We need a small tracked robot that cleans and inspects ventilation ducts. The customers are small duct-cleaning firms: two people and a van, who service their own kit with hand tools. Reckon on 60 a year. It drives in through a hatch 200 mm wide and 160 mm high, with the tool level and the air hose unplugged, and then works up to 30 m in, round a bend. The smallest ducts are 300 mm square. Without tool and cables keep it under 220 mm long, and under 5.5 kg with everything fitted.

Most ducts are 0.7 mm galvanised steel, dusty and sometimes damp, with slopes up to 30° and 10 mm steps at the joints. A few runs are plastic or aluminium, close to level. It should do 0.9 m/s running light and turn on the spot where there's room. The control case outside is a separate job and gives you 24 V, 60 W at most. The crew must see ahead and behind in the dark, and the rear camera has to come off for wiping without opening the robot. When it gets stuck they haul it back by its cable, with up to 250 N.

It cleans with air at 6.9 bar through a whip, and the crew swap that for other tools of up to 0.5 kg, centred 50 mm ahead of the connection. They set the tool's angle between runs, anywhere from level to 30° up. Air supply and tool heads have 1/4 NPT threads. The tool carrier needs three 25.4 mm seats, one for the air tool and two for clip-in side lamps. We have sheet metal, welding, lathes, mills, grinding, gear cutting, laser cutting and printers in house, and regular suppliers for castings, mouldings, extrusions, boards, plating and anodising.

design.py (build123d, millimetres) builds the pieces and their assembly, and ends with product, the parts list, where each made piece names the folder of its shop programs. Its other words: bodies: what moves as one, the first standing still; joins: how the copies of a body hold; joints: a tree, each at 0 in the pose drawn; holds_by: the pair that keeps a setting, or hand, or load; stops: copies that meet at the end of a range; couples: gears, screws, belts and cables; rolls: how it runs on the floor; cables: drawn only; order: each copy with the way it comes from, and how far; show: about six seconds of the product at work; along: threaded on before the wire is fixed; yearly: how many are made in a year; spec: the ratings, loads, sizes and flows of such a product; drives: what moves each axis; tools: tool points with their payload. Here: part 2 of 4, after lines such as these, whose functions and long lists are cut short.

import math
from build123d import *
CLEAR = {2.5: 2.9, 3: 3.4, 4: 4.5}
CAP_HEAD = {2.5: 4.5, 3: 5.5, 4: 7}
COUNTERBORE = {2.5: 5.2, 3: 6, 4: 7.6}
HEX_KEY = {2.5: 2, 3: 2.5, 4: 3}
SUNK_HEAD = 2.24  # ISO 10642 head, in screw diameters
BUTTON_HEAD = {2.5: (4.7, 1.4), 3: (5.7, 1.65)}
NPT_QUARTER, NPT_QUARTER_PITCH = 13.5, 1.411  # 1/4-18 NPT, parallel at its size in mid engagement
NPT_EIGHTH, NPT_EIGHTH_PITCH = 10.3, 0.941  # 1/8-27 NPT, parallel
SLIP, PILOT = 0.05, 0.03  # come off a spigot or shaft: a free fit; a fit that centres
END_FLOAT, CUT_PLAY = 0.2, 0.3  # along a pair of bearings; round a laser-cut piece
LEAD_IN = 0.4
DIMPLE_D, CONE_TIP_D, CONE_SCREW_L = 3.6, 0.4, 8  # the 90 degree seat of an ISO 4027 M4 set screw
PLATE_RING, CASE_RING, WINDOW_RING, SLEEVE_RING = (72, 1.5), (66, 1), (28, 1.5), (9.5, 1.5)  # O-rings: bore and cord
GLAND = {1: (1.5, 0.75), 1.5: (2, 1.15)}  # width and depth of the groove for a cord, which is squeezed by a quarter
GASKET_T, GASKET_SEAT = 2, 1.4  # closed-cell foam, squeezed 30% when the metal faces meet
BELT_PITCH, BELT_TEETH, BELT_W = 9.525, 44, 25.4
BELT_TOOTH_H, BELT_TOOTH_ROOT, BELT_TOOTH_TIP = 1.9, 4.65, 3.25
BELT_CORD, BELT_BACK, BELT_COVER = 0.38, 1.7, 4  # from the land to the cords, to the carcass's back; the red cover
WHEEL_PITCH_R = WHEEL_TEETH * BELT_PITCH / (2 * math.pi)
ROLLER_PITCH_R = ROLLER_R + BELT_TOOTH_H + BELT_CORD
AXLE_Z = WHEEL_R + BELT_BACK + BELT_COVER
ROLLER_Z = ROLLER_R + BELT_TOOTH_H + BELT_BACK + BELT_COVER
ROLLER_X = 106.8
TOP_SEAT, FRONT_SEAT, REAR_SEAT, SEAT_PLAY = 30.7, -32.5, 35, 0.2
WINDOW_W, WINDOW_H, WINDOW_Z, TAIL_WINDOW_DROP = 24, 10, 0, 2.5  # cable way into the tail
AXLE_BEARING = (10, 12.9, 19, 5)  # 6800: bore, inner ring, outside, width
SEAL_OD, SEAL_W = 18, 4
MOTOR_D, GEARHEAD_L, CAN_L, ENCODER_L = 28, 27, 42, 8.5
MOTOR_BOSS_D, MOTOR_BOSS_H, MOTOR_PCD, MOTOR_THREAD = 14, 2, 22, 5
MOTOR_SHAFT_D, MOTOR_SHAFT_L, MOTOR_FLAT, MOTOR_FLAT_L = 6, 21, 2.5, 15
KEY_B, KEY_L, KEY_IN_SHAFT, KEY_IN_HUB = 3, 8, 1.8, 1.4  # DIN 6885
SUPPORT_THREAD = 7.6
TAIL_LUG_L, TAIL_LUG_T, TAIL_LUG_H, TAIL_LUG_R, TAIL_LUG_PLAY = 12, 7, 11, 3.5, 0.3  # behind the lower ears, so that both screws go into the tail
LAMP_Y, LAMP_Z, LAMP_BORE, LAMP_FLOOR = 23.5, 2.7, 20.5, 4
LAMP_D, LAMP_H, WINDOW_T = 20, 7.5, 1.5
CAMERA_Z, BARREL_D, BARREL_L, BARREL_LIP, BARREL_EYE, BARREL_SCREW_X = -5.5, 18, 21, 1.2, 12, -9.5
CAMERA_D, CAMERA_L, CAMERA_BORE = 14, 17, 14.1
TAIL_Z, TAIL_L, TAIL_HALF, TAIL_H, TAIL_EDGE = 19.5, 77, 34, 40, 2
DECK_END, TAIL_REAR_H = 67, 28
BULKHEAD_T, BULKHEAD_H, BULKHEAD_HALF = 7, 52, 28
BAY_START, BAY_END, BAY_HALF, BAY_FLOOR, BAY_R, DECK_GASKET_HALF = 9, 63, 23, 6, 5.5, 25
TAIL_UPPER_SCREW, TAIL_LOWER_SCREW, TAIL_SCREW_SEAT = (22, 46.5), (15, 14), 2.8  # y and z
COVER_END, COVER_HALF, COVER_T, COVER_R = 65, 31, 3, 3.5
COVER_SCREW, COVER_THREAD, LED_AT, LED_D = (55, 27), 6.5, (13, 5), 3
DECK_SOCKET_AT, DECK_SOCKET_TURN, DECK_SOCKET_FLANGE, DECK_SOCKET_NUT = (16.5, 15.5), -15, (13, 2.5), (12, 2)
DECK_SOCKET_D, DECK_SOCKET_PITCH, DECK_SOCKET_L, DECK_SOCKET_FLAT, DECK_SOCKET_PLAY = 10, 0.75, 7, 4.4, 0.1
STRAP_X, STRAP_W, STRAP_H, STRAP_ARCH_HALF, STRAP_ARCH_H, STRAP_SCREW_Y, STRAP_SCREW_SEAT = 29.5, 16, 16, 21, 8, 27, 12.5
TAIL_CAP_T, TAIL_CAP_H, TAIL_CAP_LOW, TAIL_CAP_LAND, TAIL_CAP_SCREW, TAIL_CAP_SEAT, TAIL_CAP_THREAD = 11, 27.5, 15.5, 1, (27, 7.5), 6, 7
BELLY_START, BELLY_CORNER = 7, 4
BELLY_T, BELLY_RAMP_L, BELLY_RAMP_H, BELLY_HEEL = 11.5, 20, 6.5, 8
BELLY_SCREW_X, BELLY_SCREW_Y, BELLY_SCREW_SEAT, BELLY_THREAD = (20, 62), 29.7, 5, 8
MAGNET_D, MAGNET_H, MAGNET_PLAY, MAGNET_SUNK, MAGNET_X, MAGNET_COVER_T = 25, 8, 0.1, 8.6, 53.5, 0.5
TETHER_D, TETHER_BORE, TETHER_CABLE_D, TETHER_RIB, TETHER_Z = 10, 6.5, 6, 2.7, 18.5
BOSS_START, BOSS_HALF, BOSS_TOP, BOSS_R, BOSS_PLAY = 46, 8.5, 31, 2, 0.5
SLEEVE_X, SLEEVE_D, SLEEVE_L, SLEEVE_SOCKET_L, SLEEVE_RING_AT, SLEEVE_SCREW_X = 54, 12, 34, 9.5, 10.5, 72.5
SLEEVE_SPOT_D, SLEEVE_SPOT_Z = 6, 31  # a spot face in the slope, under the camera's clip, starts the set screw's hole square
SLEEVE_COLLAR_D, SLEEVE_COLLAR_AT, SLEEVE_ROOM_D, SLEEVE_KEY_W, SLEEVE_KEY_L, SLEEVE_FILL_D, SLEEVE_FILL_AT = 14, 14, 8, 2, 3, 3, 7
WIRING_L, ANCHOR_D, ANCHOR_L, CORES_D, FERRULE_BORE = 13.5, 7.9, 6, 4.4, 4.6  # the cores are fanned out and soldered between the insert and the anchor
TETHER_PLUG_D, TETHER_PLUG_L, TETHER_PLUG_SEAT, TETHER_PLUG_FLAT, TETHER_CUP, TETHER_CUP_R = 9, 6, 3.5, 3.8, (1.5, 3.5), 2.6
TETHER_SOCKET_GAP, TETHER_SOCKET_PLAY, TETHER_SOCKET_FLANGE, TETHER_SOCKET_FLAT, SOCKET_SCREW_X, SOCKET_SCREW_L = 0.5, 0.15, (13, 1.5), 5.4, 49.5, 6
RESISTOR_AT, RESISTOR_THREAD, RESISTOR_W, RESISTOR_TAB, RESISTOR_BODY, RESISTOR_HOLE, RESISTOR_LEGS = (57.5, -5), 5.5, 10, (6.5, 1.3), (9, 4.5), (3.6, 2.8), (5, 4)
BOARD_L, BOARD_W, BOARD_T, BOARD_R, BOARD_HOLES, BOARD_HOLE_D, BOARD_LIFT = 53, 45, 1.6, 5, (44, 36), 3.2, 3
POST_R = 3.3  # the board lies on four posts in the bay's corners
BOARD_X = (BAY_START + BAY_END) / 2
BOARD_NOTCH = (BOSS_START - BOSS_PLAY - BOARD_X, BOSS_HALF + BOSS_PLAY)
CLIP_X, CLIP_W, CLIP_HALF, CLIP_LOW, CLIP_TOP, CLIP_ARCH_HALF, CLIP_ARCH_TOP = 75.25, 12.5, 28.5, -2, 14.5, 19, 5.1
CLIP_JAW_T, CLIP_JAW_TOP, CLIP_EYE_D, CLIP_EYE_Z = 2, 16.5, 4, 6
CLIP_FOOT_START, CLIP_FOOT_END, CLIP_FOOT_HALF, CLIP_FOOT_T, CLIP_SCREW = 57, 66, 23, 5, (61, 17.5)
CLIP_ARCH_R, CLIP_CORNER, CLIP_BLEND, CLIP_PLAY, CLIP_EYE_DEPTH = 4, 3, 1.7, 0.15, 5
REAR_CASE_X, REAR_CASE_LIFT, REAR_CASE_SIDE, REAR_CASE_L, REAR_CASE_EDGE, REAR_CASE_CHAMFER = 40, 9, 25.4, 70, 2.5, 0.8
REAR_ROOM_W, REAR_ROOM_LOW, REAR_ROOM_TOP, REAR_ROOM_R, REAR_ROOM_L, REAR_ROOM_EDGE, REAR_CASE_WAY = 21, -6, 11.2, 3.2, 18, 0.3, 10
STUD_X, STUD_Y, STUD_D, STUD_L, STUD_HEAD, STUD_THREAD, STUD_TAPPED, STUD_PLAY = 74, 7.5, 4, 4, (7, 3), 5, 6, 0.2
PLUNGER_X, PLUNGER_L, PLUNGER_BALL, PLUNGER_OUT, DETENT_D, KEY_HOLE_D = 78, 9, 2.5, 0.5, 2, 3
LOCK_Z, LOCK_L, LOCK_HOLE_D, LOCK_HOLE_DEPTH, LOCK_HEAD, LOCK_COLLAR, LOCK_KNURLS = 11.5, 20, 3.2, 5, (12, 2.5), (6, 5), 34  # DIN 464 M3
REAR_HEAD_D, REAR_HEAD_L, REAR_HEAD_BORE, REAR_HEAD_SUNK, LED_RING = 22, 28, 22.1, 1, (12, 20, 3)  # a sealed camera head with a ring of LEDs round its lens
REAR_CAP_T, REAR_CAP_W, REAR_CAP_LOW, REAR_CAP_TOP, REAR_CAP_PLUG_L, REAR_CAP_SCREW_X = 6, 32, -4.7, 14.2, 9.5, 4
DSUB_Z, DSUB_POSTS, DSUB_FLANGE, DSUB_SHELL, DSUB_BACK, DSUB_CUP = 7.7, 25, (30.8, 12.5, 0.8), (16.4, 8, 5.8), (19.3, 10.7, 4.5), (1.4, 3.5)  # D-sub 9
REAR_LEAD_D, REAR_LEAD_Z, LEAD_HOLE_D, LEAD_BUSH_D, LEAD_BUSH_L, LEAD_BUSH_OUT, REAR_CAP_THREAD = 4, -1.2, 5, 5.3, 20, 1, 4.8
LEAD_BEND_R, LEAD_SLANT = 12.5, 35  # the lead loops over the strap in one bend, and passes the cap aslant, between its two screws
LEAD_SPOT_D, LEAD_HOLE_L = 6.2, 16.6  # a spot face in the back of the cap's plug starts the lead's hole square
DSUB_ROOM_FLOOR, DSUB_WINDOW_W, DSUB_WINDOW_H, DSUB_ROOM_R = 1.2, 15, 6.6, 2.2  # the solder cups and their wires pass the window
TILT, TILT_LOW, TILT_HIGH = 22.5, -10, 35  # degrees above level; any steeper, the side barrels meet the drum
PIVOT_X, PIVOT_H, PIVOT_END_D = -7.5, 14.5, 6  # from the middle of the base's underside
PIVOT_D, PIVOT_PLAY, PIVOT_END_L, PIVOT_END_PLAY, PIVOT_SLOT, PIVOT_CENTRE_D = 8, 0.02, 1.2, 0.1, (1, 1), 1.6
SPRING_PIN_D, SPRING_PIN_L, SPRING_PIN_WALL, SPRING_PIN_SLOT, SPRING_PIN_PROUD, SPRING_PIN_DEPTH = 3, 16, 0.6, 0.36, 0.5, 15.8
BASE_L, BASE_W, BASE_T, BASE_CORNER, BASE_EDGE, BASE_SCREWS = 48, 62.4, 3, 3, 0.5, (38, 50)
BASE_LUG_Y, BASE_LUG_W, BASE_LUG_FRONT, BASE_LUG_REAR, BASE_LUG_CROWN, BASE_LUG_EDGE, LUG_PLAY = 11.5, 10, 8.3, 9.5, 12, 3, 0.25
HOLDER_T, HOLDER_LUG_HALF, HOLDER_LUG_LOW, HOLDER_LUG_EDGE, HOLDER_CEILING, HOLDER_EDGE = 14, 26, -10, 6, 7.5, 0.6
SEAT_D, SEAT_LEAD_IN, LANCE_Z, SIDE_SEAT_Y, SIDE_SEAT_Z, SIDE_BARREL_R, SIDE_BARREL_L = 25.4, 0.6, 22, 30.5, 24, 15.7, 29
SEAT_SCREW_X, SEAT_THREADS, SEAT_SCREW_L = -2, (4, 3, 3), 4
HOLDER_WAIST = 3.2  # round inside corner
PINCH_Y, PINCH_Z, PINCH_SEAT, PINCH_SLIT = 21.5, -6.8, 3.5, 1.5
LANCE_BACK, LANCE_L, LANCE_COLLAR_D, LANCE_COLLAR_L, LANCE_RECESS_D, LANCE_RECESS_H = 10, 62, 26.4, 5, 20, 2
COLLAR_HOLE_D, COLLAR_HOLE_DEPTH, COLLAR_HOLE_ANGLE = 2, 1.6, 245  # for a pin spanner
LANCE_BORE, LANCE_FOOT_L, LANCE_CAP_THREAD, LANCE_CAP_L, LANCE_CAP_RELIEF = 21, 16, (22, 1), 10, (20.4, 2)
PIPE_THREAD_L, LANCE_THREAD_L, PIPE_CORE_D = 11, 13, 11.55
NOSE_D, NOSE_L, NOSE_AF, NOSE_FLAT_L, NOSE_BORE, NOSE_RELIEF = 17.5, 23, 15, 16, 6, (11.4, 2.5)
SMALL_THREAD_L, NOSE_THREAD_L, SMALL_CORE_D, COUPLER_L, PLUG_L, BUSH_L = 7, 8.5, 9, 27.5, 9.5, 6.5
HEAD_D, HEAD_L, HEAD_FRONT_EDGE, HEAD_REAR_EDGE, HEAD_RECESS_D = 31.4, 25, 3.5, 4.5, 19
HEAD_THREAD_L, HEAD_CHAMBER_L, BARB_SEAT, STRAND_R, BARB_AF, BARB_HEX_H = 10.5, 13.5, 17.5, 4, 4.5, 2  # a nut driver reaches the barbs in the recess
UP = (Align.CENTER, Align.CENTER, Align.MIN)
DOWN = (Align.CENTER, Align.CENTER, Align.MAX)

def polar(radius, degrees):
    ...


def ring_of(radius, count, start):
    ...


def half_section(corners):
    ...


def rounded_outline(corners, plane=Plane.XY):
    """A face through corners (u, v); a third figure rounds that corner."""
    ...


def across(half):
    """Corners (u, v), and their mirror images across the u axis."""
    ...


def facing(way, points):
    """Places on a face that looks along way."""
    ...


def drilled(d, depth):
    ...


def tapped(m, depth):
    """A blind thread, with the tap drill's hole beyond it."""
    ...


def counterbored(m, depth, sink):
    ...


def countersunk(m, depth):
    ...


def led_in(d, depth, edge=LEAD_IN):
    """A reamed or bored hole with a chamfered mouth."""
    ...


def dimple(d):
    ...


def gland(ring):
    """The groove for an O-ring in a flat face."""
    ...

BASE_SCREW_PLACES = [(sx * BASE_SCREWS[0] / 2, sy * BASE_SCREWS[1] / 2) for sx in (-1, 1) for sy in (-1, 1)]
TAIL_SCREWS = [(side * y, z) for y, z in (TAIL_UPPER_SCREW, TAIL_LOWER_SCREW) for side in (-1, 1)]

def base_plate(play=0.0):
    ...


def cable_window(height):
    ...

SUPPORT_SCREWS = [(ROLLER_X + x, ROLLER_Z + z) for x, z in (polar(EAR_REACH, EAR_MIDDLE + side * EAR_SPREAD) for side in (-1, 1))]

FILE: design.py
BARREL_PROFILE = [(CAMERA_BORE / 2, 0, 0.3), ((BARREL_D - SLIP) / 2, 0, LEAD_IN), ((BARREL_D - SLIP) / 2, BARREL_L, 0.8), (BARREL_EYE / 2 + 0.8, BARREL_L),
                  (BARREL_EYE / 2, BARREL_L - 0.8), (BARREL_EYE / 2, BARREL_L - BARREL_LIP), (CAMERA_BORE / 2, BARREL_L - BARREL_LIP)]


def make_camera_barrel():
    with BuildPart() as barrel:
        revolve(half_section(BARREL_PROFILE), Axis.Z)
    return barrel.part


def make_lamp_window():
    with BuildPart() as window:
        Cylinder((LAMP_BORE - CUT_PLAY) / 2, WINDOW_T, align=UP)
    return window.part


def make_camera_window():
    with BuildPart() as window:
        Cylinder((CAMERA_BORE - CUT_PLAY) / 2, WINDOW_T, align=UP)
    return window.part


# ================================================================ tail
TAIL_SIDE_SCREW, TAIL_LUG_SCREW = ((x - REAR_SEAT, z - TAIL_Z) for x, z in SUPPORT_SCREWS)
BOARD_SCREWS = [(sx * BOARD_HOLES[0] / 2, sy * BOARD_HOLES[1] / 2) for sx in (-1, 1) for sy in (-1, 1)]
BELLY_SCREWS = [(x, side * BELLY_SCREW_Y) for x in BELLY_SCREW_X for side in (-1, 1)]
COVER_SCREWS = [(COVER_SCREW[0], side * COVER_SCREW[1]) for side in (-1, 1)]
STRAP_SCREWS = [(STRAP_X, side * STRAP_SCREW_Y) for side in (-1, 1)]
CLIP_SCREWS = [(CLIP_SCREW[0], side * CLIP_SCREW[1]) for side in (-1, 1)]
TAIL_CAP_SCREWS = [(side * TAIL_CAP_SCREW[0], TAIL_CAP_SCREW[1]) for side in (-1, 1)]
MAGNETS = [(MAGNET_X + k * (MAGNET_D + MAGNET_PLAY) / 2, side * (MAGNET_D + MAGNET_PLAY) / 2) for k in (-1, 1) for side in (-1, 1)]
BELLY_END = TAIL_L + TAIL_CAP_T
SLEEVE_SHOULDER_X = SLEEVE_X + SLEEVE_COLLAR_AT
TAIL_WINDOW_Z = AXLE_Z + WINDOW_Z - TAIL_WINDOW_DROP - TAIL_Z
TAIL_SIDE = [(0, 0), (TAIL_L, 0), (TAIL_L, TAIL_REAR_H), (DECK_END, TAIL_H), (0, TAIL_H)]


def cover_outline(play=0.0):
    return rounded_outline([(BULKHEAD_T + play, -COVER_HALF + play, COVER_R), (COVER_END - play, -COVER_HALF + play, COVER_R),
                            (COVER_END - play, COVER_HALF - play, COVER_R), (BULKHEAD_T + play, COVER_HALF - play, COVER_R)])


def board_bay():
    with BuildSketch() as bay:
        with Locations((BOARD_X, 0)):
            RectangleRounded(BAY_END - BAY_START, 2 * BAY_HALF, BAY_R)
    return bay.sketch


def bay_round_boss():
    """The bay below the top of the tether's boss."""
    return rounded_outline(across([(BAY_START, BAY_HALF, BAY_R), (BAY_END, BAY_HALF, BAY_R), (BAY_END, BOSS_HALF, BAY_R), (BOSS_START, BOSS_HALF, BOSS_R)]))


def bay_floor():
    """The bay below the board, between its four posts; the rear two run on to the boss."""
    (post_x, post_y), front = (size / 2 - POST_R for size in BOARD_HOLES), BAY_START - BOARD_X
    inner = min(-front - post_x, BAY_HALF - post_y) - POST_R - 0.1
    half = [(front, post_y, inner), (-post_x, post_y, POST_R), (-post_x, BAY_HALF, inner), (post_x, BAY_HALF, inner), (post_x, BOSS_HALF, inner), (BOSS_START - BOARD_X, BOSS_HALF, BOSS_R)]
    return Pos(X=BOARD_X) * rounded_outline(across(half))


def tail_lugs(play=0.0, past=0.0):
    """past: how far the outlines run on beyond the tail's sides."""
    x, half, inner, outer, r = TAIL_LUG_SCREW[0], TAIL_LUG_L / 2 + play, TAIL_HALF - TAIL_LUG_T - play, TAIL_HALF + past, TAIL_LUG_R + play
    return [rounded_outline([(x - half, side * outer), (x - half, side * inner, r), (x + half, side * inner, r), (x + half, side * outer)]) for side in (-1, 1)]


def deck_gasket_outline():
    with BuildSketch() as outline:
        with Locations(((BULKHEAD_T + COVER_END) / 2, 0)):
            RectangleRounded(COVER_END - BULKHEAD_T, 2 * DECK_GASKET_HALF, BAY_R + DECK_GASKET_HALF - BAY_HALF)
    return outline.sketch


def make_tail():
    with BuildPart() as tail:
        extrude(rounded_outline(TAIL_SIDE, Plane.XZ), amount=TAIL_HALF, both=True)
        with BuildSketch(Plane.YZ):  # the deck's long edges are rounded
            RectangleRounded(2 * TAIL_HALF, 2 * TAIL_H, TAIL_EDGE)
        extrude(amount=TAIL_L, mode=Mode.INTERSECT)
        Box(BULKHEAD_T, 2 * BULKHEAD_HALF, BULKHEAD_H, align=(Align.MIN, Align.CENTER, Align.MIN))
        extrude(tail_lugs(), amount=TAIL_LUG_H, dir=(0, 0, -1))
        extrude(Pos(Z=TAIL_H - COVER_T) * cover_outline(), amount=COVER_T, dir=(0, 0, 1), mode=Mode.SUBTRACT)
        extrude(Pos(Z=TAIL_H - COVER_T) * deck_gasket_outline(), amount=-GASKET_SEAT, mode=Mode.SUBTRACT)
        extrude(Pos(Z=BOSS_TOP) * board_bay(), amount=TAIL_H, mode=Mode.SUBTRACT)
        extrude(Pos(Z=BAY_FLOOR + BOARD_LIFT) * bay_round_boss(), amount=TAIL_H, dir=(0, 0, 1), mode=Mode.SUBTRACT)
        extrude(Pos(Z=BAY_FLOOR) * bay_floor(), amount=BOARD_LIFT, dir=(0, 0, 1), mode=Mode.SUBTRACT)
        extrude(Plane.YZ * cable_window(TAIL_WINDOW_Z), amount=BAY_START, mode=Mode.SUBTRACT)
        with Locations(facing((-1, 0, 0), [(0, 0, TAIL_WINDOW_Z)])):
            gland(WINDOW_RING)
        with Locations(facing((-1, 0, 0), [(0, y, z) for y, z in TAIL_SCREWS])):
            drilled(CLEAR[4], BULKHEAD_T)
        with Locations(facing((1, 0, 0), [(TAIL_L, y, z) for y, z in TAIL_SCREWS])):  # the key reaches the lower screws through the rear wall
            drilled(COUNTERBORE[4], TAIL_L - TAIL_SCREW_SEAT)
        with Locations(facing((1, 0, 0), [(TAIL_L, 0, TETHER_Z)])):
            led_in(SLEEVE_COLLAR_D, TAIL_L - SLEEVE_SHOULDER_X)
        with Locations(facing((1, 0, 0), [(SLEEVE_SHOULDER_X, 0, TETHER_Z)])):
            led_in(SLEEVE_D, SLEEVE_SHOULDER_X - BOSS_START, SEAT_LEAD_IN)
        with Locations((SOCKET_SCREW_X, 0, BOSS_TOP)):
            drilled(3, BOSS_TOP - TETHER_Z)
        with Locations((*RESISTOR_AT, BOSS_TOP)):
            tapped(3, RESISTOR_THREAD)
        with Locations(facing((1, 0, 0), [(TAIL_L, y, z) for y, z in TAIL_CAP_SCREWS])):
            tapped(3, TAIL_CAP_THREAD)
        with Locations([(x, y, TAIL_H - COVER_T) for x, y in COVER_SCREWS + STRAP_SCREWS]):
            tapped(3, COVER_THREAD)
        with Locations(facing((0, 0, -1), [(x, y, 0) for x, y in BELLY_SCREWS])):
            tapped(3, BELLY_THREAD)
        with Locations(facing((0, 0, -1), [(BOARD_X + x, y, 0) for x, y in BOARD_SCREWS])):
            drilled(3, BAY_FLOOR + BOARD_LIFT)
        with Locations((SLEEVE_SCREW_X, 0, TAIL_H)):
            drilled(SLEEVE_SPOT_D, TAIL_H - SLEEVE_SPOT_Z)
            drilled(4, TAIL_H - TETHER_Z)
        for side in (-1, 1):
            with Locations(facing((0, side, 0), [(TAIL_SIDE_SCREW[0], side * TAIL_HALF, TAIL_SIDE_SCREW[1])])):
                tapped(4, SUPPORT_THREAD)
            with Locations(facing((0, side, 0), [(TAIL_LUG_SCREW[0], side * TAIL_HALF, TAIL_LUG_SCREW[1])])):
                drilled(4, TAIL_LUG_T)
    return tail.part


def make_deck_gasket():
    with BuildPart() as gasket:
        extrude(deck_gasket_outline(), amount=GASKET_T)
        extrude(board_bay(), amount=GASKET_T, mode=Mode.SUBTRACT)
    return gasket.part


SLEEVE_R, SLEEVE_COLLAR_R, SLEEVE_SOCKET_D = (SLEEVE_D - SLIP) / 2, (SLEEVE_COLLAR_D - SLIP) / 2, TETHER_D + SLIP
SLEEVE_ROOM_L = TETHER_PLUG_SEAT + WIRING_L + ANCHOR_L
SLEEVE_GROOVE = (SLEEVE_D - 2 * GLAND[SLEEVE_RING[1]][1], SLEEVE_RING_AT, SLEEVE_RING_AT + GLAND[SLEEVE_RING[1]][0])  # diameter, start, end
SLEEVE_PROFILE = [(SLEEVE_ROOM_D / 2, 0, 0.3), (SLEEVE_R, 0, LEAD_IN), (SLEEVE_R, SLEEVE_COLLAR_AT), (SLEEVE_COLLAR_R, SLEEVE_COLLAR_AT, 0.3), (SLEEVE_COLLAR_R, TAIL_L - SLEEVE_X, 0.3),
                  (SLEEVE_R, TAIL_L - SLEEVE_X), (SLEEVE_R, SLEEVE_L, 0.3), (SLEEVE_SOCKET_D / 2, SLEEVE_L, 0.3),
                  (SLEEVE_SOCKET_D / 2, SLEEVE_L - SLEEVE_SOCKET_L), (TETHER_BORE / 2, SLEEVE_L - SLEEVE_SOCKET_L), (TETHER_BORE / 2, SLEEVE_ROOM_L), (SLEEVE_ROOM_D / 2, SLEEVE_ROOM_L)]


def sleeve_key(play=0.0):
    """The outline of the notch in the sleeve's mouth, which lies in line with the set screw's dimple."""
    with BuildSketch(Plane.YZ) as key:
        SlotOverall(2 * SLEEVE_KEY_L - play, SLEEVE_KEY_W - play, rotation=90)
    return key.sketch


def make_tether_sleeve():
    """The body of the tether's plug, which one set screw locks in the tail. It is crimped on the conduit; the anchor, crimped on the cable's aramid braid, pulls on its inner shoulder."""
    d, start, end = SLEEVE_GROOVE
    with BuildPart() as sleeve:
        revolve(half_section(SLEEVE_PROFILE), Axis.Z)
        revolve(half_section([(d / 2, start), (SLEEVE_D, start), (SLEEVE_D, end), (d / 2, end)]), Axis.Z, mode=Mode.SUBTRACT)
        with Locations(facing((-1, 0, 0), [(-SLEEVE_COLLAR_R, 0, SLEEVE_SCREW_X - SLEEVE_X)])):
            dimple(DIMPLE_D)
        extrude(sleeve_key(), amount=-SLEEVE_D, mode=Mode.SUBTRACT)
        with Locations(facing((-1, 0, 0), [(-SLEEVE_R, 0, SLEEVE_FILL_AT)])):  # the wired plug is potted through this hole
            drilled(SLEEVE_FILL_D, SLEEVE_R)
    return sleeve.part


def flatted(d, flat):
    """A circle with a flat on -x."""
    with BuildSketch() as outline:
        Circle(d / 2)
        with Locations((-flat, 0)):
            Rectangle(d, d, align=(Align.MAX, Align.CENTER), mode=Mode.SUBTRACT)
    return outline.sketch


def deck_socket_hole():
    return Pos(DECK_SOCKET_AT) * Rot(Z=DECK_SOCKET_TURN) * flatted(DECK_SOCKET_D + 2 * DECK_SOCKET_PLAY, DECK_SOCKET_FLAT + DECK_SOCKET_PLAY)


def make_deck_cover():
    with BuildPart() as cover:
        extrude(cover_outline(CUT_PLAY), amount=COVER_T, dir=(0, 0, 1))
        with Locations((0, 0, COVER_T)):
            with Locations(COVER_SCREWS):
                countersunk(3, COVER_T)
            with Locations(STRAP_SCREWS):
                drilled(CLEAR[3], COVER_T)
            with Locations(CLIP_SCREWS):
                drilled(3, COVER_T)
            with Locations(LED_AT):
                drilled(LED_D, COVER_T)
        extrude(deck_socket_hole(), amount=COVER_T, mode=Mode.SUBTRACT)
    return cover.part


def strap_outline(plane=Plane.XY):
    return rounded_outline([(-TAIL_HALF, 0), (-STRAP_ARCH_HALF, 0), (-STRAP_ARCH_HALF, STRAP_ARCH_H, 4.5), (STRAP_ARCH_HALF, STRAP_ARCH_H, 4.5), (STRAP_ARCH_HALF, 0),
                            (TAIL_HALF, 0), (TAIL_HALF, STRAP_H, TAIL_EDGE), (-TAIL_HALF, STRAP_H, TAIL_EDGE)], plane)


def make_deck_strap():
    with BuildPart() as strap:
        extrude(strap_outline(Plane.YZ), amount=STRAP_W / 2, both=True)
        with Locations([(0, y, STRAP_H) for x, y in STRAP_SCREWS]):
            counterbored(3, STRAP_H, STRAP_H - STRAP_SCREW_SEAT)
    return strap.part


TAIL_CAP_SIDE = [(0, 0), (TAIL_CAP_T, 0), (TAIL_CAP_T, TAIL_CAP_LOW), (TAIL_CAP_LAND, TAIL_CAP_H), (0, TAIL_CAP_H)]


def tether_notch():
    with BuildSketch() as notch:
        with Locations((0, TETHER_Z + TAIL_REAR_H / 2)):
            SlotCenterToCenter(TAIL_REAR_H, SLEEVE_COLLAR_D + 0.6, rotation=90)
    return notch.sketch


def make_tail_cap():
    """A steel bumper, which also balances the lance."""
    with BuildPart() as cap:
        extrude(rounded_outline(TAIL_CAP_SIDE, Plane.XZ), amount=TAIL_HALF, both=True)
        extrude(Plane.YZ * tether_notch(), amount=TAIL_CAP_T, mode=Mode.SUBTRACT)
        with Locations(facing((1, 0, 0), [(TAIL_CAP_T, y, z) for y, z in TAIL_CAP_SCREWS])):
            counterbored(3, TAIL_CAP_T, TAIL_CAP_T - TAIL_CAP_SEAT)
    return cap.part


def belly_outline():
    return rounded_outline([(BELLY_START, -TAIL_HALF, BELLY_CORNER), (BELLY_END, -TAIL_HALF, 1), (BELLY_END, TAIL_HALF, 1), (BELLY_START, TAIL_HALF, BELLY_CORNER)])


BELLY_SIDE = [(BELLY_START, 0), (BELLY_START, BELLY_RAMP_H - BELLY_T), (BELLY_START + BELLY_RAMP_L, -BELLY_T), (BELLY_END, -BELLY_T, BELLY_HEEL), (BELLY_END, 0)]


def magnet_room(play=0.0):
    side = 2 * (MAGNET_D + 2 * MAGNET_PLAY - play)
    with BuildSketch() as room:
        with Locations((MAGNET_X, 0)):
            RectangleRounded(side, side, (side - MAGNET_D - MAGNET_PLAY) / 2)
    return room.sketch


def make_magnet_base():
    """It comes off with four screws; nothing else is fixed to it."""
    with BuildPart() as base:
        extrude(belly_outline(), amount=BELLY_T, dir=(0, 0, -1))
        extrude(rounded_outline(BELLY_SIDE, Plane.XZ), amount=TAIL_HALF, both=True, mode=Mode.INTERSECT)
        extrude(tail_lugs(TAIL_LUG_PLAY), amount=BELLY_T, dir=(0, 0, -1), mode=Mode.SUBTRACT)
        extrude(Pos(Z=-BELLY_T) * magnet_room(), amount=MAGNET_SUNK, mode=Mode.SUBTRACT)
        with Locations(facing((0, 0, -1), [(x, y, -BELLY_T) for x, y in BELLY_SCREWS])):
            counterbored(3, BELLY_T, BELLY_T - BELLY_SCREW_SEAT)
    return base.part


def make_magnet_cover():
    """A non-magnetic sole, bedded in epoxy with the magnets, just inside the base's face."""
    with BuildPart() as cover:
        extrude(magnet_room(CUT_PLAY), amount=MAGNET_COVER_T)
    return cover.part


def board_outline():
    """Notched for the tether's boss."""
    x, y, (notch_x, notch_y) = BOARD_L / 2, BOARD_W / 2, BOARD_NOTCH
    return rounded_outline(across([(-x, y, BOARD_R), (x, y, BOARD_R), (x, notch_y, BOARD_R), (notch_x, notch_y, BOSS_R + BOSS_PLAY)]))


def make_control_board():
    with BuildPart() as board:
        with BuildSketch():
            add(board_outline())
            with Locations(BOARD_SCREWS):
                Circle(BOARD_HOLE_D / 2, mode=Mode.SUBTRACT)
        extrude(amount=BOARD_T, dir=(0, 0, 1))
    return board.part


# ================================================================ rear camera
CLIP_FRONT, CLIP_REAR = CLIP_X - CLIP_W / 2, CLIP_X + CLIP_W / 2


def mirrored(half):
    return half + [(-u, *rest) for u, *rest in half[::-1]]


def clip_section():
    """The cradle, before its arch is cut."""
    seat = REAR_CASE_SIDE / 2 + CLIP_PLAY
    jaw = seat + CLIP_JAW_T
    return rounded_outline(mirrored([(CLIP_HALF, CLIP_LOW), (CLIP_HALF, CLIP_TOP, CLIP_CORNER), (jaw, CLIP_TOP, CLIP_BLEND), (jaw, CLIP_JAW_TOP), (seat, CLIP_JAW_TOP), (seat, REAR_CASE_LIFT, CLIP_BLEND)]), Plane.YZ)


def clip_arch():
    return rounded_outline(mirrored([(CLIP_ARCH_HALF, CLIP_LOW - 2 * CLIP_ARCH_R), (CLIP_ARCH_HALF, CLIP_ARCH_TOP, CLIP_ARCH_R)]), Plane.YZ)


def clip_plan():
    half = [(CLIP_FOOT_HALF, CLIP_FOOT_START, CLIP_CORNER), (CLIP_FOOT_HALF, CLIP_FRONT, CLIP_CORNER + 0.2), (CLIP_HALF, CLIP_FRONT), (CLIP_HALF, CLIP_REAR)]
    return rounded_outline([(x, y, *radius) for y, x, *radius in mirrored(half)])


def stud_slots():
    """Open to the rear."""
    with BuildSketch() as slots:
        with Locations([(STUD_X + CLIP_W / 2 + STUD_PLAY / 2, side * STUD_Y) for side in (-1, 1)]):
            SlotCenterToCenter(CLIP_W, STUD_D + STUD_PLAY)
    return slots.sketch

def make_camera_clip():
    with BuildPart() as clip:
        extrude(Pos(X=CLIP_FRONT) * clip_section(), amount=CLIP_W, dir=(1, 0, 0))
        extrude(clip_plan(), amount=CLIP_FOOT_T, dir=(0, 0, 1))
        extrude(Pos(X=CLIP_FOOT_END) * clip_arch(), amount=CLIP_REAR - CLIP_FOOT_END, dir=(1, 0, 0), mode=Mode.SUBTRACT)
        with Locations([(x, y, CLIP_FOOT_T) for x, y in CLIP_SCREWS]):
            drilled(CLEAR[3], CLIP_FOOT_T)
        extrude(stud_slots(), amount=REAR_CASE_LIFT, mode=Mode.SUBTRACT)
        with Locations((PLUNGER_X, 0, REAR_CASE_LIFT)):
            drilled(4, REAR_CASE_LIFT)
        with Locations((SLEEVE_SCREW_X, 0, REAR_CASE_LIFT)):  # with the camera off, a key reaches the tether's set screw through this hole
            drilled(KEY_HOLE_D, REAR_CASE_LIFT)
        for side in (-1, 1):
            with Locations(facing((0, side, 0), [(CLIP_X, side * CLIP_HALF, CLIP_EYE_Z)])):
                drilled(CLIP_EYE_D, CLIP_EYE_DEPTH)
        with Locations(facing((0, 1, 0), [(PLUNGER_X, CLIP_HALF, LOCK_Z)])):  # for the thumb screw
            drilled(3, CLIP_HALF)
    return clip.part


REAR_EYE_L = REAR_HEAD_L + REAR_HEAD_SUNK
LOCK_AT = (PLUNGER_X - REAR_CASE_X, REAR_CASE_SIDE / 2, LOCK_Z - REAR_CASE_LIFT - REAR_CASE_SIDE / 2)
STUD_PLACES = [(STUD_X - REAR_CASE_X, side * STUD_Y, -REAR_CASE_SIDE / 2) for side in (-1, 1)]
DETENT_AT = (PLUNGER_X - REAR_CASE_X, 0, -REAR_CASE_SIDE / 2)


def rear_case_section():
    with BuildSketch() as section:
        RectangleRounded(REAR_CASE_SIDE, REAR_CASE_SIDE, REAR_CASE_EDGE)
    return section.sketch


def rear_case_room(play=0.0):
    """Its mouth takes the cap's plug."""
    with BuildSketch() as room:
        with Locations((0, (REAR_ROOM_TOP + REAR_ROOM_LOW) / 2)):
            RectangleRounded(REAR_ROOM_W - 2 * play, REAR_ROOM_TOP - REAR_ROOM_LOW - 2 * play, REAR_ROOM_R - play)
    return room.sketch


def make_rear_camera_case():
    with BuildPart() as case:
        extrude(Plane.YZ * rear_case_section(), amount=REAR_CASE_L)
        chamfer(case.faces().sort_by(Axis.X)[-1].edges(), REAR_CASE_CHAMFER)
        extrude(Plane.YZ * rear_case_room(), amount=REAR_ROOM_L, mode=Mode.SUBTRACT)
        chamfer(case.faces().sort_by(Axis.X)[0].inner_wires()[0].edges(), REAR_ROOM_EDGE)
        with Locations(facing((-1, 0, 0), [(0, 0, 0)])):
            drilled(REAR_CASE_WAY, REAR_CASE_L)
        with Locations(facing((1, 0, 0), [(REAR_CASE_L, 0, 0)])):
            led_in(REAR_HEAD_BORE, REAR_EYE_L)
        with Locations(facing((0, 0, -1), STUD_PLACES)):
            tapped(3, STUD_TAPPED)
        with Locations(facing((0, 0, -1), [DETENT_AT])):
            dimple(DETENT_D)
        with Locations(facing((0, 1, 0), [LOCK_AT])):
            drilled(LOCK_HOLE_D, LOCK_HOLE_DEPTH)
        for side in (-1, 1):
            with Locations(facing((0, side, 0), [(REAR_CAP_SCREW_X, side * REAR_CASE_SIDE / 2, 0)])):
                drilled(CLEAR[2.5], REAR_CASE_SIDE / 2)
    return case.part


def rear_cap_plate():
    with BuildSketch() as plate:
        with Locations((0, (REAR_CAP_TOP + REAR_CAP_LOW) / 2)):
            RectangleRounded(REAR_CAP_W, REAR_CAP_TOP - REAR_CAP_LOW, REAR_CASE_EDGE)
    return plate.sketch


def dsub_room(width, height):
    with BuildSketch() as room:
        with Locations((0, DSUB_Z)):
            RectangleRounded(width, height, DSUB_ROOM_R)
    return room.sketch


DSUB_ROOM = (DSUB_BACK[0] + 0.4, DSUB_BACK[1] + 0.4)
LEAD_WAY = (*polar(1, LEAD_SLANT), 0)
LEAD_MOUTH = (-REAR_CAP_T, -(REAR_CAP_T + REAR_CAP_SCREW_X) * math.tan(math.radians(LEAD_SLANT)), REAR_LEAD_Z)
LEAD_SPOT = Vector(LEAD_MOUTH) + Vector(LEAD_WAY) * LEAD_HOLE_L


def rear_cap_notch():
    """In the plug, for the socket's cups."""
    return Pos(Y=DSUB_WINDOW_H / 2) * dsub_room(DSUB_WINDOW_W, 2 * DSUB_WINDOW_H)


def make_rear_camera_cap():
    """Its plug, its plate and the socket's flange are bedded in silicone sealant."""
    with BuildPart() as cap:
        extrude(Plane.YZ * rear_cap_plate(), amount=-REAR_CAP_T)
        extrude(Plane.YZ * rear_case_room(SLIP), amount=REAR_CAP_PLUG_L)
        extrude(Plane.YZ * rear_cap_notch(), amount=REAR_CAP_PLUG_L, mode=Mode.SUBTRACT)
        extrude(Plane.YZ.offset(-REAR_CAP_T) * dsub_room(*DSUB_ROOM), amount=REAR_CAP_T - DSUB_ROOM_FLOOR, mode=Mode.SUBTRACT)
        extrude(Plane.YZ * dsub_room(DSUB_WINDOW_W, DSUB_WINDOW_H), amount=-REAR_CAP_T, mode=Mode.SUBTRACT)
        with Locations(facing(LEAD_WAY, [LEAD_SPOT])):
            Cylinder(LEAD_SPOT_D / 2, REAR_CAP_PLUG_L, align=UP, mode=Mode.SUBTRACT)
            Hole(LEAD_HOLE_D / 2)
        with Locations(facing((-1, 0, 0), [(-REAR_CAP_T, side * DSUB_POSTS / 2, DSUB_Z) for side in (-1, 1)])):
            drilled(3, REAR_CAP_T)
        for side in (-1, 1):
            with Locations(facing((0, side, 0), [(REAR_CAP_SCREW_X, side * REAR_ROOM_W / 2, 0)])):
                tapped(2.5, REAR_CAP_THREAD)
    return cap.part


# ================================================================ tilt hinge and holder
def base_lug_side(plane=Plane.XY):
    """The lug's two shoulders meet the holder at the ends of the tilt."""
    shoulder = lambda x, tilt: (HOLDER_CEILING - x * math.sin(math.radians(tilt))) / math.cos(math.radians(tilt))
    crown = polar(HOLDER_CEILING / math.cos(math.radians(TILT_HIGH - TILT_LOW) / 2), 90 - (TILT_HIGH + TILT_LOW) / 2)
    corners = [(-BASE_LUG_FRONT, -PIVOT_H), (BASE_LUG_REAR, -PIVOT_H), (BASE_LUG_REAR, shoulder(BASE_LUG_REAR, TILT_HIGH), BASE_LUG_EDGE),
               (*crown, BASE_LUG_CROWN), (-BASE_LUG_FRONT, shoulder(-BASE_LUG_FRONT, TILT_LOW), BASE_LUG_EDGE)]
    return rounded_outline([(PIVOT_X + x, PIVOT_H + z, *radius) for x, z, *radius in corners], plane)


def make_hinge_base():
    with BuildPart() as base:
        extrude(base_plate(), amount=BASE_T)
        chamfer(base.faces().sort_by(Axis.Z)[-1].edges(), BASE_EDGE)
        for side in (-1, 1):
            extrude(base_lug_side(Plane.XZ.offset(side * BASE_LUG_Y)), amount=BASE_LUG_W / 2, both=True)
        with Locations([(x, y, BASE_T) for x, y in BASE_SCREW_PLACES]):
            countersunk(3, BASE_T)
        with Locations(facing((0, 1, 0), [(PIVOT_X, BASE_LUG_Y + BASE_LUG_W / 2, PIVOT_H)])):
            led_in(PIVOT_D, BASE_W)
        with Locations(facing((1, 0, 0), [(PIVOT_X + BASE_LUG_REAR, side * BASE_LUG_Y, PIVOT_H) for side in (-1, 1)])):
            drilled(SPRING_PIN_D, SPRING_PIN_DEPTH)
    return base.part


PIVOT_R = (PIVOT_D - PIVOT_PLAY) / 2
PIVOT_SHANK_L = 2 * HOLDER_LUG_HALF - PIVOT_END_L
PIVOT_SHOULDER = PIVOT_SHANK_L - HOLDER_LUG_HALF - PIVOT_END_PLAY
PIVOT_PROFILE = [(0, -HOLDER_LUG_HALF), (PIVOT_R, -HOLDER_LUG_HALF, LEAD_IN), (PIVOT_R, PIVOT_SHOULDER, 0.6), (PIVOT_END_D / 2, PIVOT_SHOULDER), (PIVOT_END_D / 2, HOLDER_LUG_HALF, 0.3), (0, HOLDER_LUG_HALF)]


def make_pivot_pin():
    with BuildPart() as pin:
        revolve(half_section(PIVOT_PROFILE), Axis.Z)
        with Locations(facing((1, 0, 0), [(PIVOT_R, 0, side * BASE_LUG_Y) for side in (-1, 1)])):
            drilled(SPRING_PIN_D, PIVOT_D)
        with Locations(facing((0, 0, -1), [(0, 0, -HOLDER_LUG_HALF)])):  # the lathe's centre
            dimple(PIVOT_CENTRE_D)
        with Locations((0, 0, -HOLDER_LUG_HALF)):
            Box(2 * PIVOT_D, *PIVOT_SLOT, align=UP, mode=Mode.SUBTRACT)
    return pin.part


HOLDER_TOP = SIDE_SEAT_Z + SIDE_BARREL_R
HOLDER_SEATS = [(0, LANCE_Z), (-SIDE_SEAT_Y, SIDE_SEAT_Z), (SIDE_SEAT_Y, SIDE_SEAT_Z)]
HOLDER_SLOT_W = BASE_LUG_W + 2 * LUG_PLAY


def holder_front():
    with BuildSketch() as front:
        with Locations((0, SIDE_SEAT_Z)):
            SlotCenterToCenter(2 * SIDE_SEAT_Y, 2 * SIDE_BARREL_R)
        with Locations((0, HOLDER_LUG_LOW)):
            Rectangle(2 * HOLDER_LUG_HALF, SIDE_SEAT_Z - HOLDER_LUG_LOW, align=(Align.CENTER, Align.MIN))
        fillet([front.vertices().sort_by_distance((side * HOLDER_LUG_HALF, HOLDER_CEILING, 0))[0] for side in (-1, 1)], HOLDER_WAIST)
    return front.sketch


def make_tool_holder():
    with BuildPart() as holder:
        extrude(Plane.YZ * holder_front(), amount=HOLDER_T / 2, both=True)
        chamfer(holder.faces().sort_by(Axis.X)[0].edges(), HOLDER_EDGE)
        with BuildSketch(Plane.XZ):  # the lugs' ends are rounded
            with Locations((0, HOLDER_LUG_LOW)):
                RectangleRounded(HOLDER_T, 2 * HOLDER_TOP, HOLDER_LUG_EDGE, align=(Align.CENTER, Align.MIN))
        extrude(amount=2 * SIDE_SEAT_Y, both=True, mode=Mode.INTERSECT)
        with BuildSketch(Plane.YZ.offset(HOLDER_T / 2)):
            with Locations(HOLDER_SEATS[1:]):
                Circle(SIDE_BARREL_R)
        extrude(amount=SIDE_BARREL_L - HOLDER_T)
        chamfer(holder.edges().group_by(Axis.X)[-1], HOLDER_EDGE)
        with Locations([(0, side * BASE_LUG_Y, HOLDER_CEILING) for side in (-1, 1)]):  # slots for the base's lugs
            Box(2 * HOLDER_T, HOLDER_SLOT_W, HOLDER_TOP, align=DOWN, mode=Mode.SUBTRACT)
        with Locations(facing((-1, 0, 0), [(-HOLDER_T / 2, y, z) for y, z in HOLDER_SEATS])):
            led_in(SEAT_D, SIDE_BARREL_L, SEAT_LEAD_IN)
        for m, (y, z) in zip(SEAT_THREADS, HOLDER_SEATS):
            with Locations((SEAT_SCREW_X, y, HOLDER_TOP)):
                drilled(m, SIDE_BARREL_R)
        with Locations(facing((0, 1, 0), [(0, HOLDER_LUG_HALF, 0)])):
            drilled(PIVOT_END_D + PIVOT_END_PLAY, 2 * HOLDER_LUG_HALF)
            drilled(PIVOT_D - 0.2, PIVOT_SHANK_L)
            led_in(PIVOT_D, PIVOT_SHANK_L - 0.5)
        with Locations([(0, side * (HOLDER_LUG_HALF + BASE_LUG_Y) / 2, 0) for side in (-1, 1)]):  # the outer lugs are slit, and pinch the pivot pin
            Box(PINCH_SLIT, HOLDER_LUG_HALF - BASE_LUG_Y, HOLDER_TOP, align=DOWN, mode=Mode.SUBTRACT)
        with Locations(facing((1, 0, 0), [(HOLDER_T / 2, side * PINCH_Y, PINCH_Z) for side in (-1, 1)])):
            counterbored(3, HOLDER_T / 2, HOLDER_T / 2 - PINCH_SEAT)
            drilled(3, HOLDER_T)
    return holder.part


# ================================================================ air tool
LANCE_R = (SEAT_D - SLIP) / 2
LANCE_TUBE_L, LANCE_CAP_R = LANCE_L - LANCE_COLLAR_L, LANCE_CAP_THREAD[0] / 2
LANCE_PROFILE = [(PIPE_CORE_D / 2, 0), (LANCE_R, 0, 1), (LANCE_R, LANCE_TUBE_L, 0.3), (LANCE_BORE / 2, LANCE_TUBE_L), (LANCE_BORE / 2, LANCE_FOOT_L), (PIPE_CORE_D / 2, LANCE_FOOT_L)]
LANCE_CAP_PROFILE = [(PIPE_CORE_D / 2, -LANCE_CAP_L), (LANCE_CAP_R, -LANCE_CAP_L, 0.7), (LANCE_CAP_R, -LANCE_CAP_RELIEF[1]), (LANCE_CAP_RELIEF[0] / 2, -LANCE_CAP_RELIEF[1]), (LANCE_CAP_RELIEF[0] / 2, 0),
                     (LANCE_COLLAR_D / 2, 0, 0.3), (LANCE_COLLAR_D / 2, LANCE_COLLAR_L, 1), (LANCE_RECESS_D / 2, LANCE_COLLAR_L, LEAD_IN), (LANCE_RECESS_D / 2, LANCE_COLLAR_L - LANCE_RECESS_H),
                     (PIPE_CORE_D / 2, LANCE_COLLAR_L - LANCE_RECESS_H)]
NOSE_PROFILE = [(NOSE_BORE / 2, -PIPE_THREAD_L), (NPT_QUARTER / 2, -PIPE_THREAD_L, 1), (NPT_QUARTER / 2, -NOSE_RELIEF[1]), (NOSE_RELIEF[0] / 2, -NOSE_RELIEF[1]), (NOSE_RELIEF[0] / 2, 0),
                (NOSE_D / 2, 0, 0.3), (NOSE_D / 2, NOSE_L - 4), (NOSE_D / 2 - 0.9, NOSE_L), (SMALL_CORE_D / 2, NOSE_L), (SMALL_CORE_D / 2, NOSE_L - PIPE_THREAD_L), (NOSE_BORE / 2, NOSE_L - PIPE_THREAD_L)]
HEAD_PROFILE = [(PIPE_CORE_D / 2, 0), (HEAD_D / 2, 0, HEAD_REAR_EDGE), (HEAD_D / 2, HEAD_L, HEAD_FRONT_EDGE), (HEAD_RECESS_D / 2, HEAD_L, 0.8), (HEAD_RECESS_D / 2, BARB_SEAT),
                (0, BARB_SEAT), (0, HEAD_CHAMBER_L), (PIPE_CORE_D / 2, HEAD_CHAMBER_L)]
COLLAR_HOLE_AT = (*polar(LANCE_COLLAR_D / 2, COLLAR_HOLE_ANGLE), LANCE_COLLAR_L / 2)
STRAND_ROOTS = ring_of(STRAND_R, 3, 0)[:1] + ring_of(STRAND_R, 3, 0)[:0:-1]


def make_lance():
    with BuildPart() as lance:
        revolve(half_section(LANCE_PROFILE), Axis.Z)
        with Locations(facing((0, 0, -1), [(0, 0, 0)])):  # 1/4 NPT
            drilled(NPT_QUARTER, LANCE_THREAD_L)
        with Locations((0, 0, LANCE_TUBE_L)):  # M22 x 1
            drilled(LANCE_CAP_THREAD[0], LANCE_THREAD_L)
        with Locations(facing((1, 0, 0), [(LANCE_R, 0, LANCE_BACK - SEAT_SCREW_X)])):  # the holder's set screw locks it here against sliding and turning
            dimple(DIMPLE_D)
    return lance.part


def make_lance_cap():
    with BuildPart() as cap:
        revolve(half_section(LANCE_CAP_PROFILE), Axis.Z)
        with Locations((0, 0, LANCE_COLLAR_L)):  # 1/4 NPT
            drilled(NPT_QUARTER, LANCE_COLLAR_L + LANCE_CAP_L)
        with Locations(facing((*polar(1, COLLAR_HOLE_ANGLE), 0), [COLLAR_HOLE_AT])):
            drilled(COLLAR_HOLE_D, COLLAR_HOLE_DEPTH)
    return cap.part


def make_lance_nose():
    with BuildPart() as nose:
        revolve(half_section(NOSE_PROFILE), Axis.Z)
        with BuildSketch():  # spanner flats
            Circle(NOSE_D)
            RegularPolygon(NOSE_AF / 2, 6, major_radius=False, mode=Mode.SUBTRACT)
        extrude(amount=NOSE_FLAT_L, mode=Mode.SUBTRACT)
        with Locations((0, 0, NOSE_L)):  # 1/8 NPT for the coupler
            drilled(NPT_EIGHTH, NOSE_THREAD_L)
    return nose.part


def make_whip_head():
    with BuildPart() as head:
        revolve(half_section(HEAD_PROFILE), Axis.Z)
        with Locations(facing((0, 0, -1), [(0, 0, 0)])):  # 1/4 NPT
            drilled(NPT_QUARTER, HEAD_THREAD_L)
        with Locations([(x, y, BARB_SEAT) for x, y in STRAND_ROOTS]):
            drilled(3, BARB_SEAT - HEAD_CHAMBER_L)
    return head.part


# ================================================================ bought parts
def hex_socket(key, top, depth):
    extrude(Pos(Z=top) * Face(Wire.make_polygon(ring_of(key / math.sqrt(3), 6, 0))), amount=depth, dir=(0, 0, -1), mode=Mode.SUBTRACT)


def make_cap_screw(m, length):
    with BuildPart() as screw:
        revolve(half_section([(0, -length), (m / 2, -length, 0.12 * m), (m / 2, 0), (CAP_HEAD[m] / 2, 0), (CAP_HEAD[m] / 2, m, 0.1 * m), (0, m)]), Axis.Z)
        hex_socket(HEX_KEY[m], m, 0.55 * m)
    return screw.part


def make_sunk_screw(m, length):
    head = SUNK_HEAD * m / 2
    with BuildPart() as screw:
        revolve(half_section([(0, -length), (m / 2, -length, 0.1 * m), (m / 2, m / 2 - head), (head, 0), (0, 0)]), Axis.Z)
        hex_socket(HEX_KEY[m] - 0.5, 0, 0.44 * m)
    return screw.part


def make_button_screw(m, length):
    d, h = BUTTON_HEAD[m]
    with BuildPart() as screw:
        revolve(half_section([(0, -length), (m / 2, -length, 0.12 * m), (m / 2, 0), (d / 2, 0), (d / 2, 0.15 * h), (0.455 * d, 0.4 * h), (0.34 * d, 0.78 * h), (0.21 * d, h), (0, h)]), Axis.Z)
        hex_socket(HEX_KEY[m] - 0.5, h, 0.6 * h)
    return screw.part


def make_set_screw(m, length):
    with BuildPart() as screw:
        revolve(half_section([(0, -length), (m / 2, -length, 0.12 * m), (m / 2, 0), (0, 0)]), Axis.Z)
        hex_socket(m / 2, 0, 1.5)
    return screw.part


def make_cone_screw():
    """M4; its origin is the cone's apex."""
    r, tip = 2, CONE_TIP_D / 2
    with BuildPart() as screw:
        revolve(half_section([(0, tip), (tip, tip), (r, r), (r, tip + CONE_SCREW_L, 0.3), (0, tip + CONE_SCREW_L)]), Axis.Z)
        hex_socket(r, tip + CONE_SCREW_L, 2.5)
    return screw.part


def make_stud():
    d, h = STUD_HEAD
    with BuildPart() as stud:
        revolve(half_section([(0, -STUD_THREAD), (1.5, -STUD_THREAD, 0.3), (1.5, 0), (STUD_D / 2, 0), (STUD_D / 2, STUD_L), (d / 2, STUD_L, 0.3), (d / 2, STUD_L + h, 0.3), (0, STUD_L + h)]), Axis.Z)
        hex_socket(2, STUD_L + h, 1.8)
    return stud.part


def make_thumb_screw():
    (head_d, head_h), (collar_d, collar_h) = LOCK_HEAD, LOCK_COLLAR
    with BuildPart() as screw:
        revolve(half_section([(0, -LOCK_L), (1.5, -LOCK_L, 0.3), (1.5, 0), (collar_d / 2, 0), (collar_d / 2, collar_h), (head_d / 2, collar_h, 0.3), (head_d / 2, collar_h + head_h, 0.3), (0, collar_h + head_h)]), Axis.Z)
        with Locations((0, 0, collar_h)), PolarLocations(head_d / 2, LOCK_KNURLS):
            Box(0.6, 0.6, head_h, rotation=(0, 0, 45), align=UP, mode=Mode.SUBTRACT)
    return screw.part


def make_spring_pin():
    """Its slot lies in the line of the load."""
    r = SPRING_PIN_D / 2
    with BuildPart() as pin:
        revolve(half_section([(r - SPRING_PIN_WALL, -SPRING_PIN_L), (r, -SPRING_PIN_L, 0.3), (r, 0, 0.3), (r - SPRING_PIN_WALL, 0)]), Axis.Z)
        with Locations((r, 0)):
            Box(SPRING_PIN_D, SPRING_PIN_SLOT, SPRING_PIN_L, align=DOWN, mode=Mode.SUBTRACT)
    return pin.part


def make_ball_plunger():
    """Its ball stands 0.8 out when free, and is drawn as the camera presses it in."""
    with BuildPart() as plunger:
        revolve(half_section([(0, -PLUNGER_L), (2, -PLUNGER_L, 0.3), (2, 0, 0.3), (0, 0)]), Axis.Z)
        with Locations((0, 0, PLUNGER_OUT - PLUNGER_BALL / 2)):
            Sphere(PLUNGER_BALL / 2)
        with Locations((0, 0, -PLUNGER_L)):
            Box(5, 0.6, 0.7, align=UP, mode=Mode.SUBTRACT)
    return plunger.part


def make_ring(bore, outside, width):
    with BuildPart() as ring:
        Cylinder(outside / 2, width, align=UP)
        Hole(bore / 2)
    return ring.part


def make_inner_ring(bearing):
    return make_ring(bearing[0], bearing[1], bearing[3])


def make_outer_ring(bearing):
    with BuildPart() as ring:
        revolve(half_section([(bearing[1] / 2 + 0.25, 0), (bearing[2] / 2, 0, 0.3), (bearing[2] / 2, bearing[3], 0.3), (bearing[1] / 2 + 0.25, bearing[3])]), Axis.Z)
    return ring.part


def make_pin(d, length, edge):
    with BuildPart() as pin:
        Cylinder(d / 2, length, align=UP)
        chamfer(pin.edges().filter_by(GeomType.CIRCLE), edge)
    return pin.part


def make_o_ring(bore, cord):
    with BuildPart() as ring:
        Torus((bore + cord) / 2, cord / 2)
    return ring.part


def make_shaft_seal():
    r, out = AXLE_BEARING[0] / 2, SEAL_OD / 2
    with BuildPart() as seal:
        revolve(half_section([(out, 0, 0.3), (out, SEAL_W, 0.3), (r + 0.9, SEAL_W), (r + 0.8, 2.9), (r, 1.1), (r + 0.9, 0.2), (r + 1.5, 0.5), (r + 1.4, 2.9), (out - 1, 2.9), (out - 1, 0)]), Axis.Z)
    return seal.part


def make_key():
    with BuildPart() as key:
        with BuildSketch():
            SlotOverall(KEY_L, KEY_B)
        extrude(amount=KEY_B)
        chamfer(key.edges().filter_by(Plane.XY), 0.2)
    return key.part


def make_gearmotor():
    r, can, end = MOTOR_D / 2, -GEARHEAD_L - CAN_L, -GEARHEAD_L - CAN_L - ENCODER_L
    with BuildPart() as motor:
        revolve(half_section([(0, end), (r - 1.5, end, 0.8), (r - 1.5, can), (r - 0.5, can, 0.6), (r - 0.5, -GEARHEAD_L), (r, -GEARHEAD_L, 0.3), (r, 0, LEAD_IN),
                              (MOTOR_BOSS_D / 2, 0), (MOTOR_BOSS_D / 2, MOTOR_BOSS_H, 0.3), (0, MOTOR_BOSS_H)]), Axis.Z)
        with Locations((0, r - 2, can - ENCODER_L / 2)):  # six-way socket of motor and encoder
            Box(14, 6, 4.5)
        with Locations(ring_of(MOTOR_PCD / 2, 4, 0)):
            drilled(3, MOTOR_THREAD)
        with Locations((0, 0, MOTOR_BOSS_H)):
            drilled(MOTOR_SHAFT_D + 0.2, MOTOR_BOSS_H + MOTOR_THREAD)
    return motor.part


def make_motor_shaft():
    with BuildPart() as shaft:
        revolve(half_section([(0, -MOTOR_THREAD), (MOTOR_SHAFT_D / 2, -MOTOR_THREAD), (MOTOR_SHAFT_D / 2, MOTOR_SHAFT_L, LEAD_IN), (0, MOTOR_SHAFT_L)]), Axis.Z)
        with Locations((MOTOR_FLAT, 0, MOTOR_SHAFT_L)):
            Box(MOTOR_SHAFT_D, MOTOR_SHAFT_D, MOTOR_FLAT_L, align=(Align.MIN, Align.CENTER, Align.MAX), mode=Mode.SUBTRACT)
    return shaft.part


BELT_WRAP = 2 * math.atan((AXLE_Z - ROLLER_Z) / ROLLER_X)  # slope of the upper run
BELT_LENGTH = 2 * ROLLER_X + WHEEL_PITCH_R * (math.pi + BELT_WRAP) + ROLLER_PITCH_R * (math.pi - BELT_WRAP)


def on_belt(s, out):
    """The point s along the cords, from under the wheel up round its front, and out from them; about the axle."""
    s, drop = s % BELT_LENGTH, ROLLER_Z - AXLE_Z
    wheel_arc, roller_arc = WHEEL_PITCH_R * (math.pi + BELT_WRAP), ROLLER_PITCH_R * (math.pi - BELT_WRAP)
    if s < wheel_arc:
        return polar(WHEEL_PITCH_R + out, -90 - math.degrees(s / WHEEL_PITCH_R))
    if (s := s - wheel_arc) < ROLLER_X:
        x, z = polar(WHEEL_PITCH_R + out, 90 - math.degrees(BELT_WRAP))
        return x + s * math.cos(BELT_WRAP), z - s * math.sin(BELT_WRAP)
    if (s := s - ROLLER_X) < roller_arc:
        x, z = polar(ROLLER_PITCH_R + out, 90 - math.degrees(BELT_WRAP + s / ROLLER_PITCH_R))
        return ROLLER_X + x, drop + z
    return ROLLER_X - (s - roller_arc), -WHEEL_PITCH_R - out


def belt_loop(out):
    wheel_arc = WHEEL_PITCH_R * (math.pi + BELT_WRAP)
    a, b, c, d, e, f = (on_belt(s, out) for s in (0, wheel_arc / 2, wheel_arc, wheel_arc + ROLLER_X, (BELT_LENGTH + wheel_arc) / 2, BELT_LENGTH - ROLLER_X))
    return Wire([Edge.make_three_point_arc(a, b, c), Edge.make_line(c, d), Edge.make_three_point_arc(d, e, f), Edge.make_line(f, a)])


def make_belt_carcass():
    step, first, tip = BELT_LENGTH / BELT_TEETH, WHEEL_PITCH_R * math.pi / 2, -BELT_CORD - BELT_TOOTH_H
    tooth = [(-BELT_TOOTH_ROOT / 2, -BELT_CORD), (-BELT_TOOTH_TIP / 2, tip), (BELT_TOOTH_TIP / 2, tip), (BELT_TOOTH_ROOT / 2, -BELT_CORD), (step / 2, -BELT_CORD)]
    teeth = Wire.make_polygon([on_belt(first + k * step + s, out) for k in range(BELT_TEETH) for s, out in tooth])
    with BuildPart() as belt:
        extrude(Face(belt_loop(BELT_BACK - BELT_CORD), [teeth]), amount=BELT_W / 2, both=True)
    return belt.part


def make_belt_cover():
    with BuildPart() as cover:
        extrude(Face(belt_loop(BELT_BACK - BELT_CORD + BELT_COVER), [belt_loop(BELT_BACK - BELT_CORD)]), amount=BELT_W / 2, both=True)
    return cover.part


def make_lamp():
    r = LAMP_D / 2
    with BuildPart() as lamp:
        revolve(half_section([(0, 0), (r, 0), (r, LAMP_H), (r - 1, LAMP_H), (r - 3, 4.2), (3.5, 2), (0, 2)]), Axis.Z)
        with Locations((0, 0, 2.5)):
            Sphere(2.2)
    return lamp.part


def make_camera_module():
    with BuildPart() as camera:
        revolve(half_section([(0, 0), (CAMERA_D / 2, 0, 0.3), (CAMERA_D / 2, CAMERA_L, 0.3), (5, CAMERA_L), (3, CAMERA_L - 1.5), (1.5, CAMERA_L - 1), (0, CAMERA_L - 0.9)]), Axis.Z)
    return camera.part


def make_rear_camera():
    """About its face. A wall between the lens and the ring keeps the LEDs' glare out."""
    r, (bore, outside, depth) = REAR_HEAD_D / 2, LED_RING
    with BuildPart() as camera:
        revolve(half_section([(0, -REAR_HEAD_L), (r, -REAR_HEAD_L, 0.5), (r, 0, 0.3), (outside / 2, 0), (outside / 2, -depth), (bore / 2, -depth), (bore / 2, 0), (5, 0), (3, -1.5), (1.5, -1), (0, -0.9)]), Axis.Z)
    return camera.part


def make_brake_resistor():
    """About its screw hole, on its seat; its legs point along y."""
    (tab_l, tab_t), (body_l, body_t), (hole_d, hole_at), (leg_pitch, leg_l) = RESISTOR_TAB, RESISTOR_BODY, RESISTOR_HOLE, RESISTOR_LEGS
    onward = (Align.CENTER, Align.MIN, Align.MIN)
    with BuildPart() as resistor:
        with Locations((0, -hole_at)):
            Box(RESISTOR_W, tab_l, tab_t, align=onward)
        Hole(hole_d / 2)
        with Locations((0, tab_l - hole_at)):
            Box(RESISTOR_W, body_l, body_t, align=onward)
        with Locations([(side * leg_pitch / 2, tab_l - hole_at + body_l, body_t / 2) for side in (-1, 1)]):
            Box(0.8, leg_l, 0.5, align=onward)
    return resistor.part
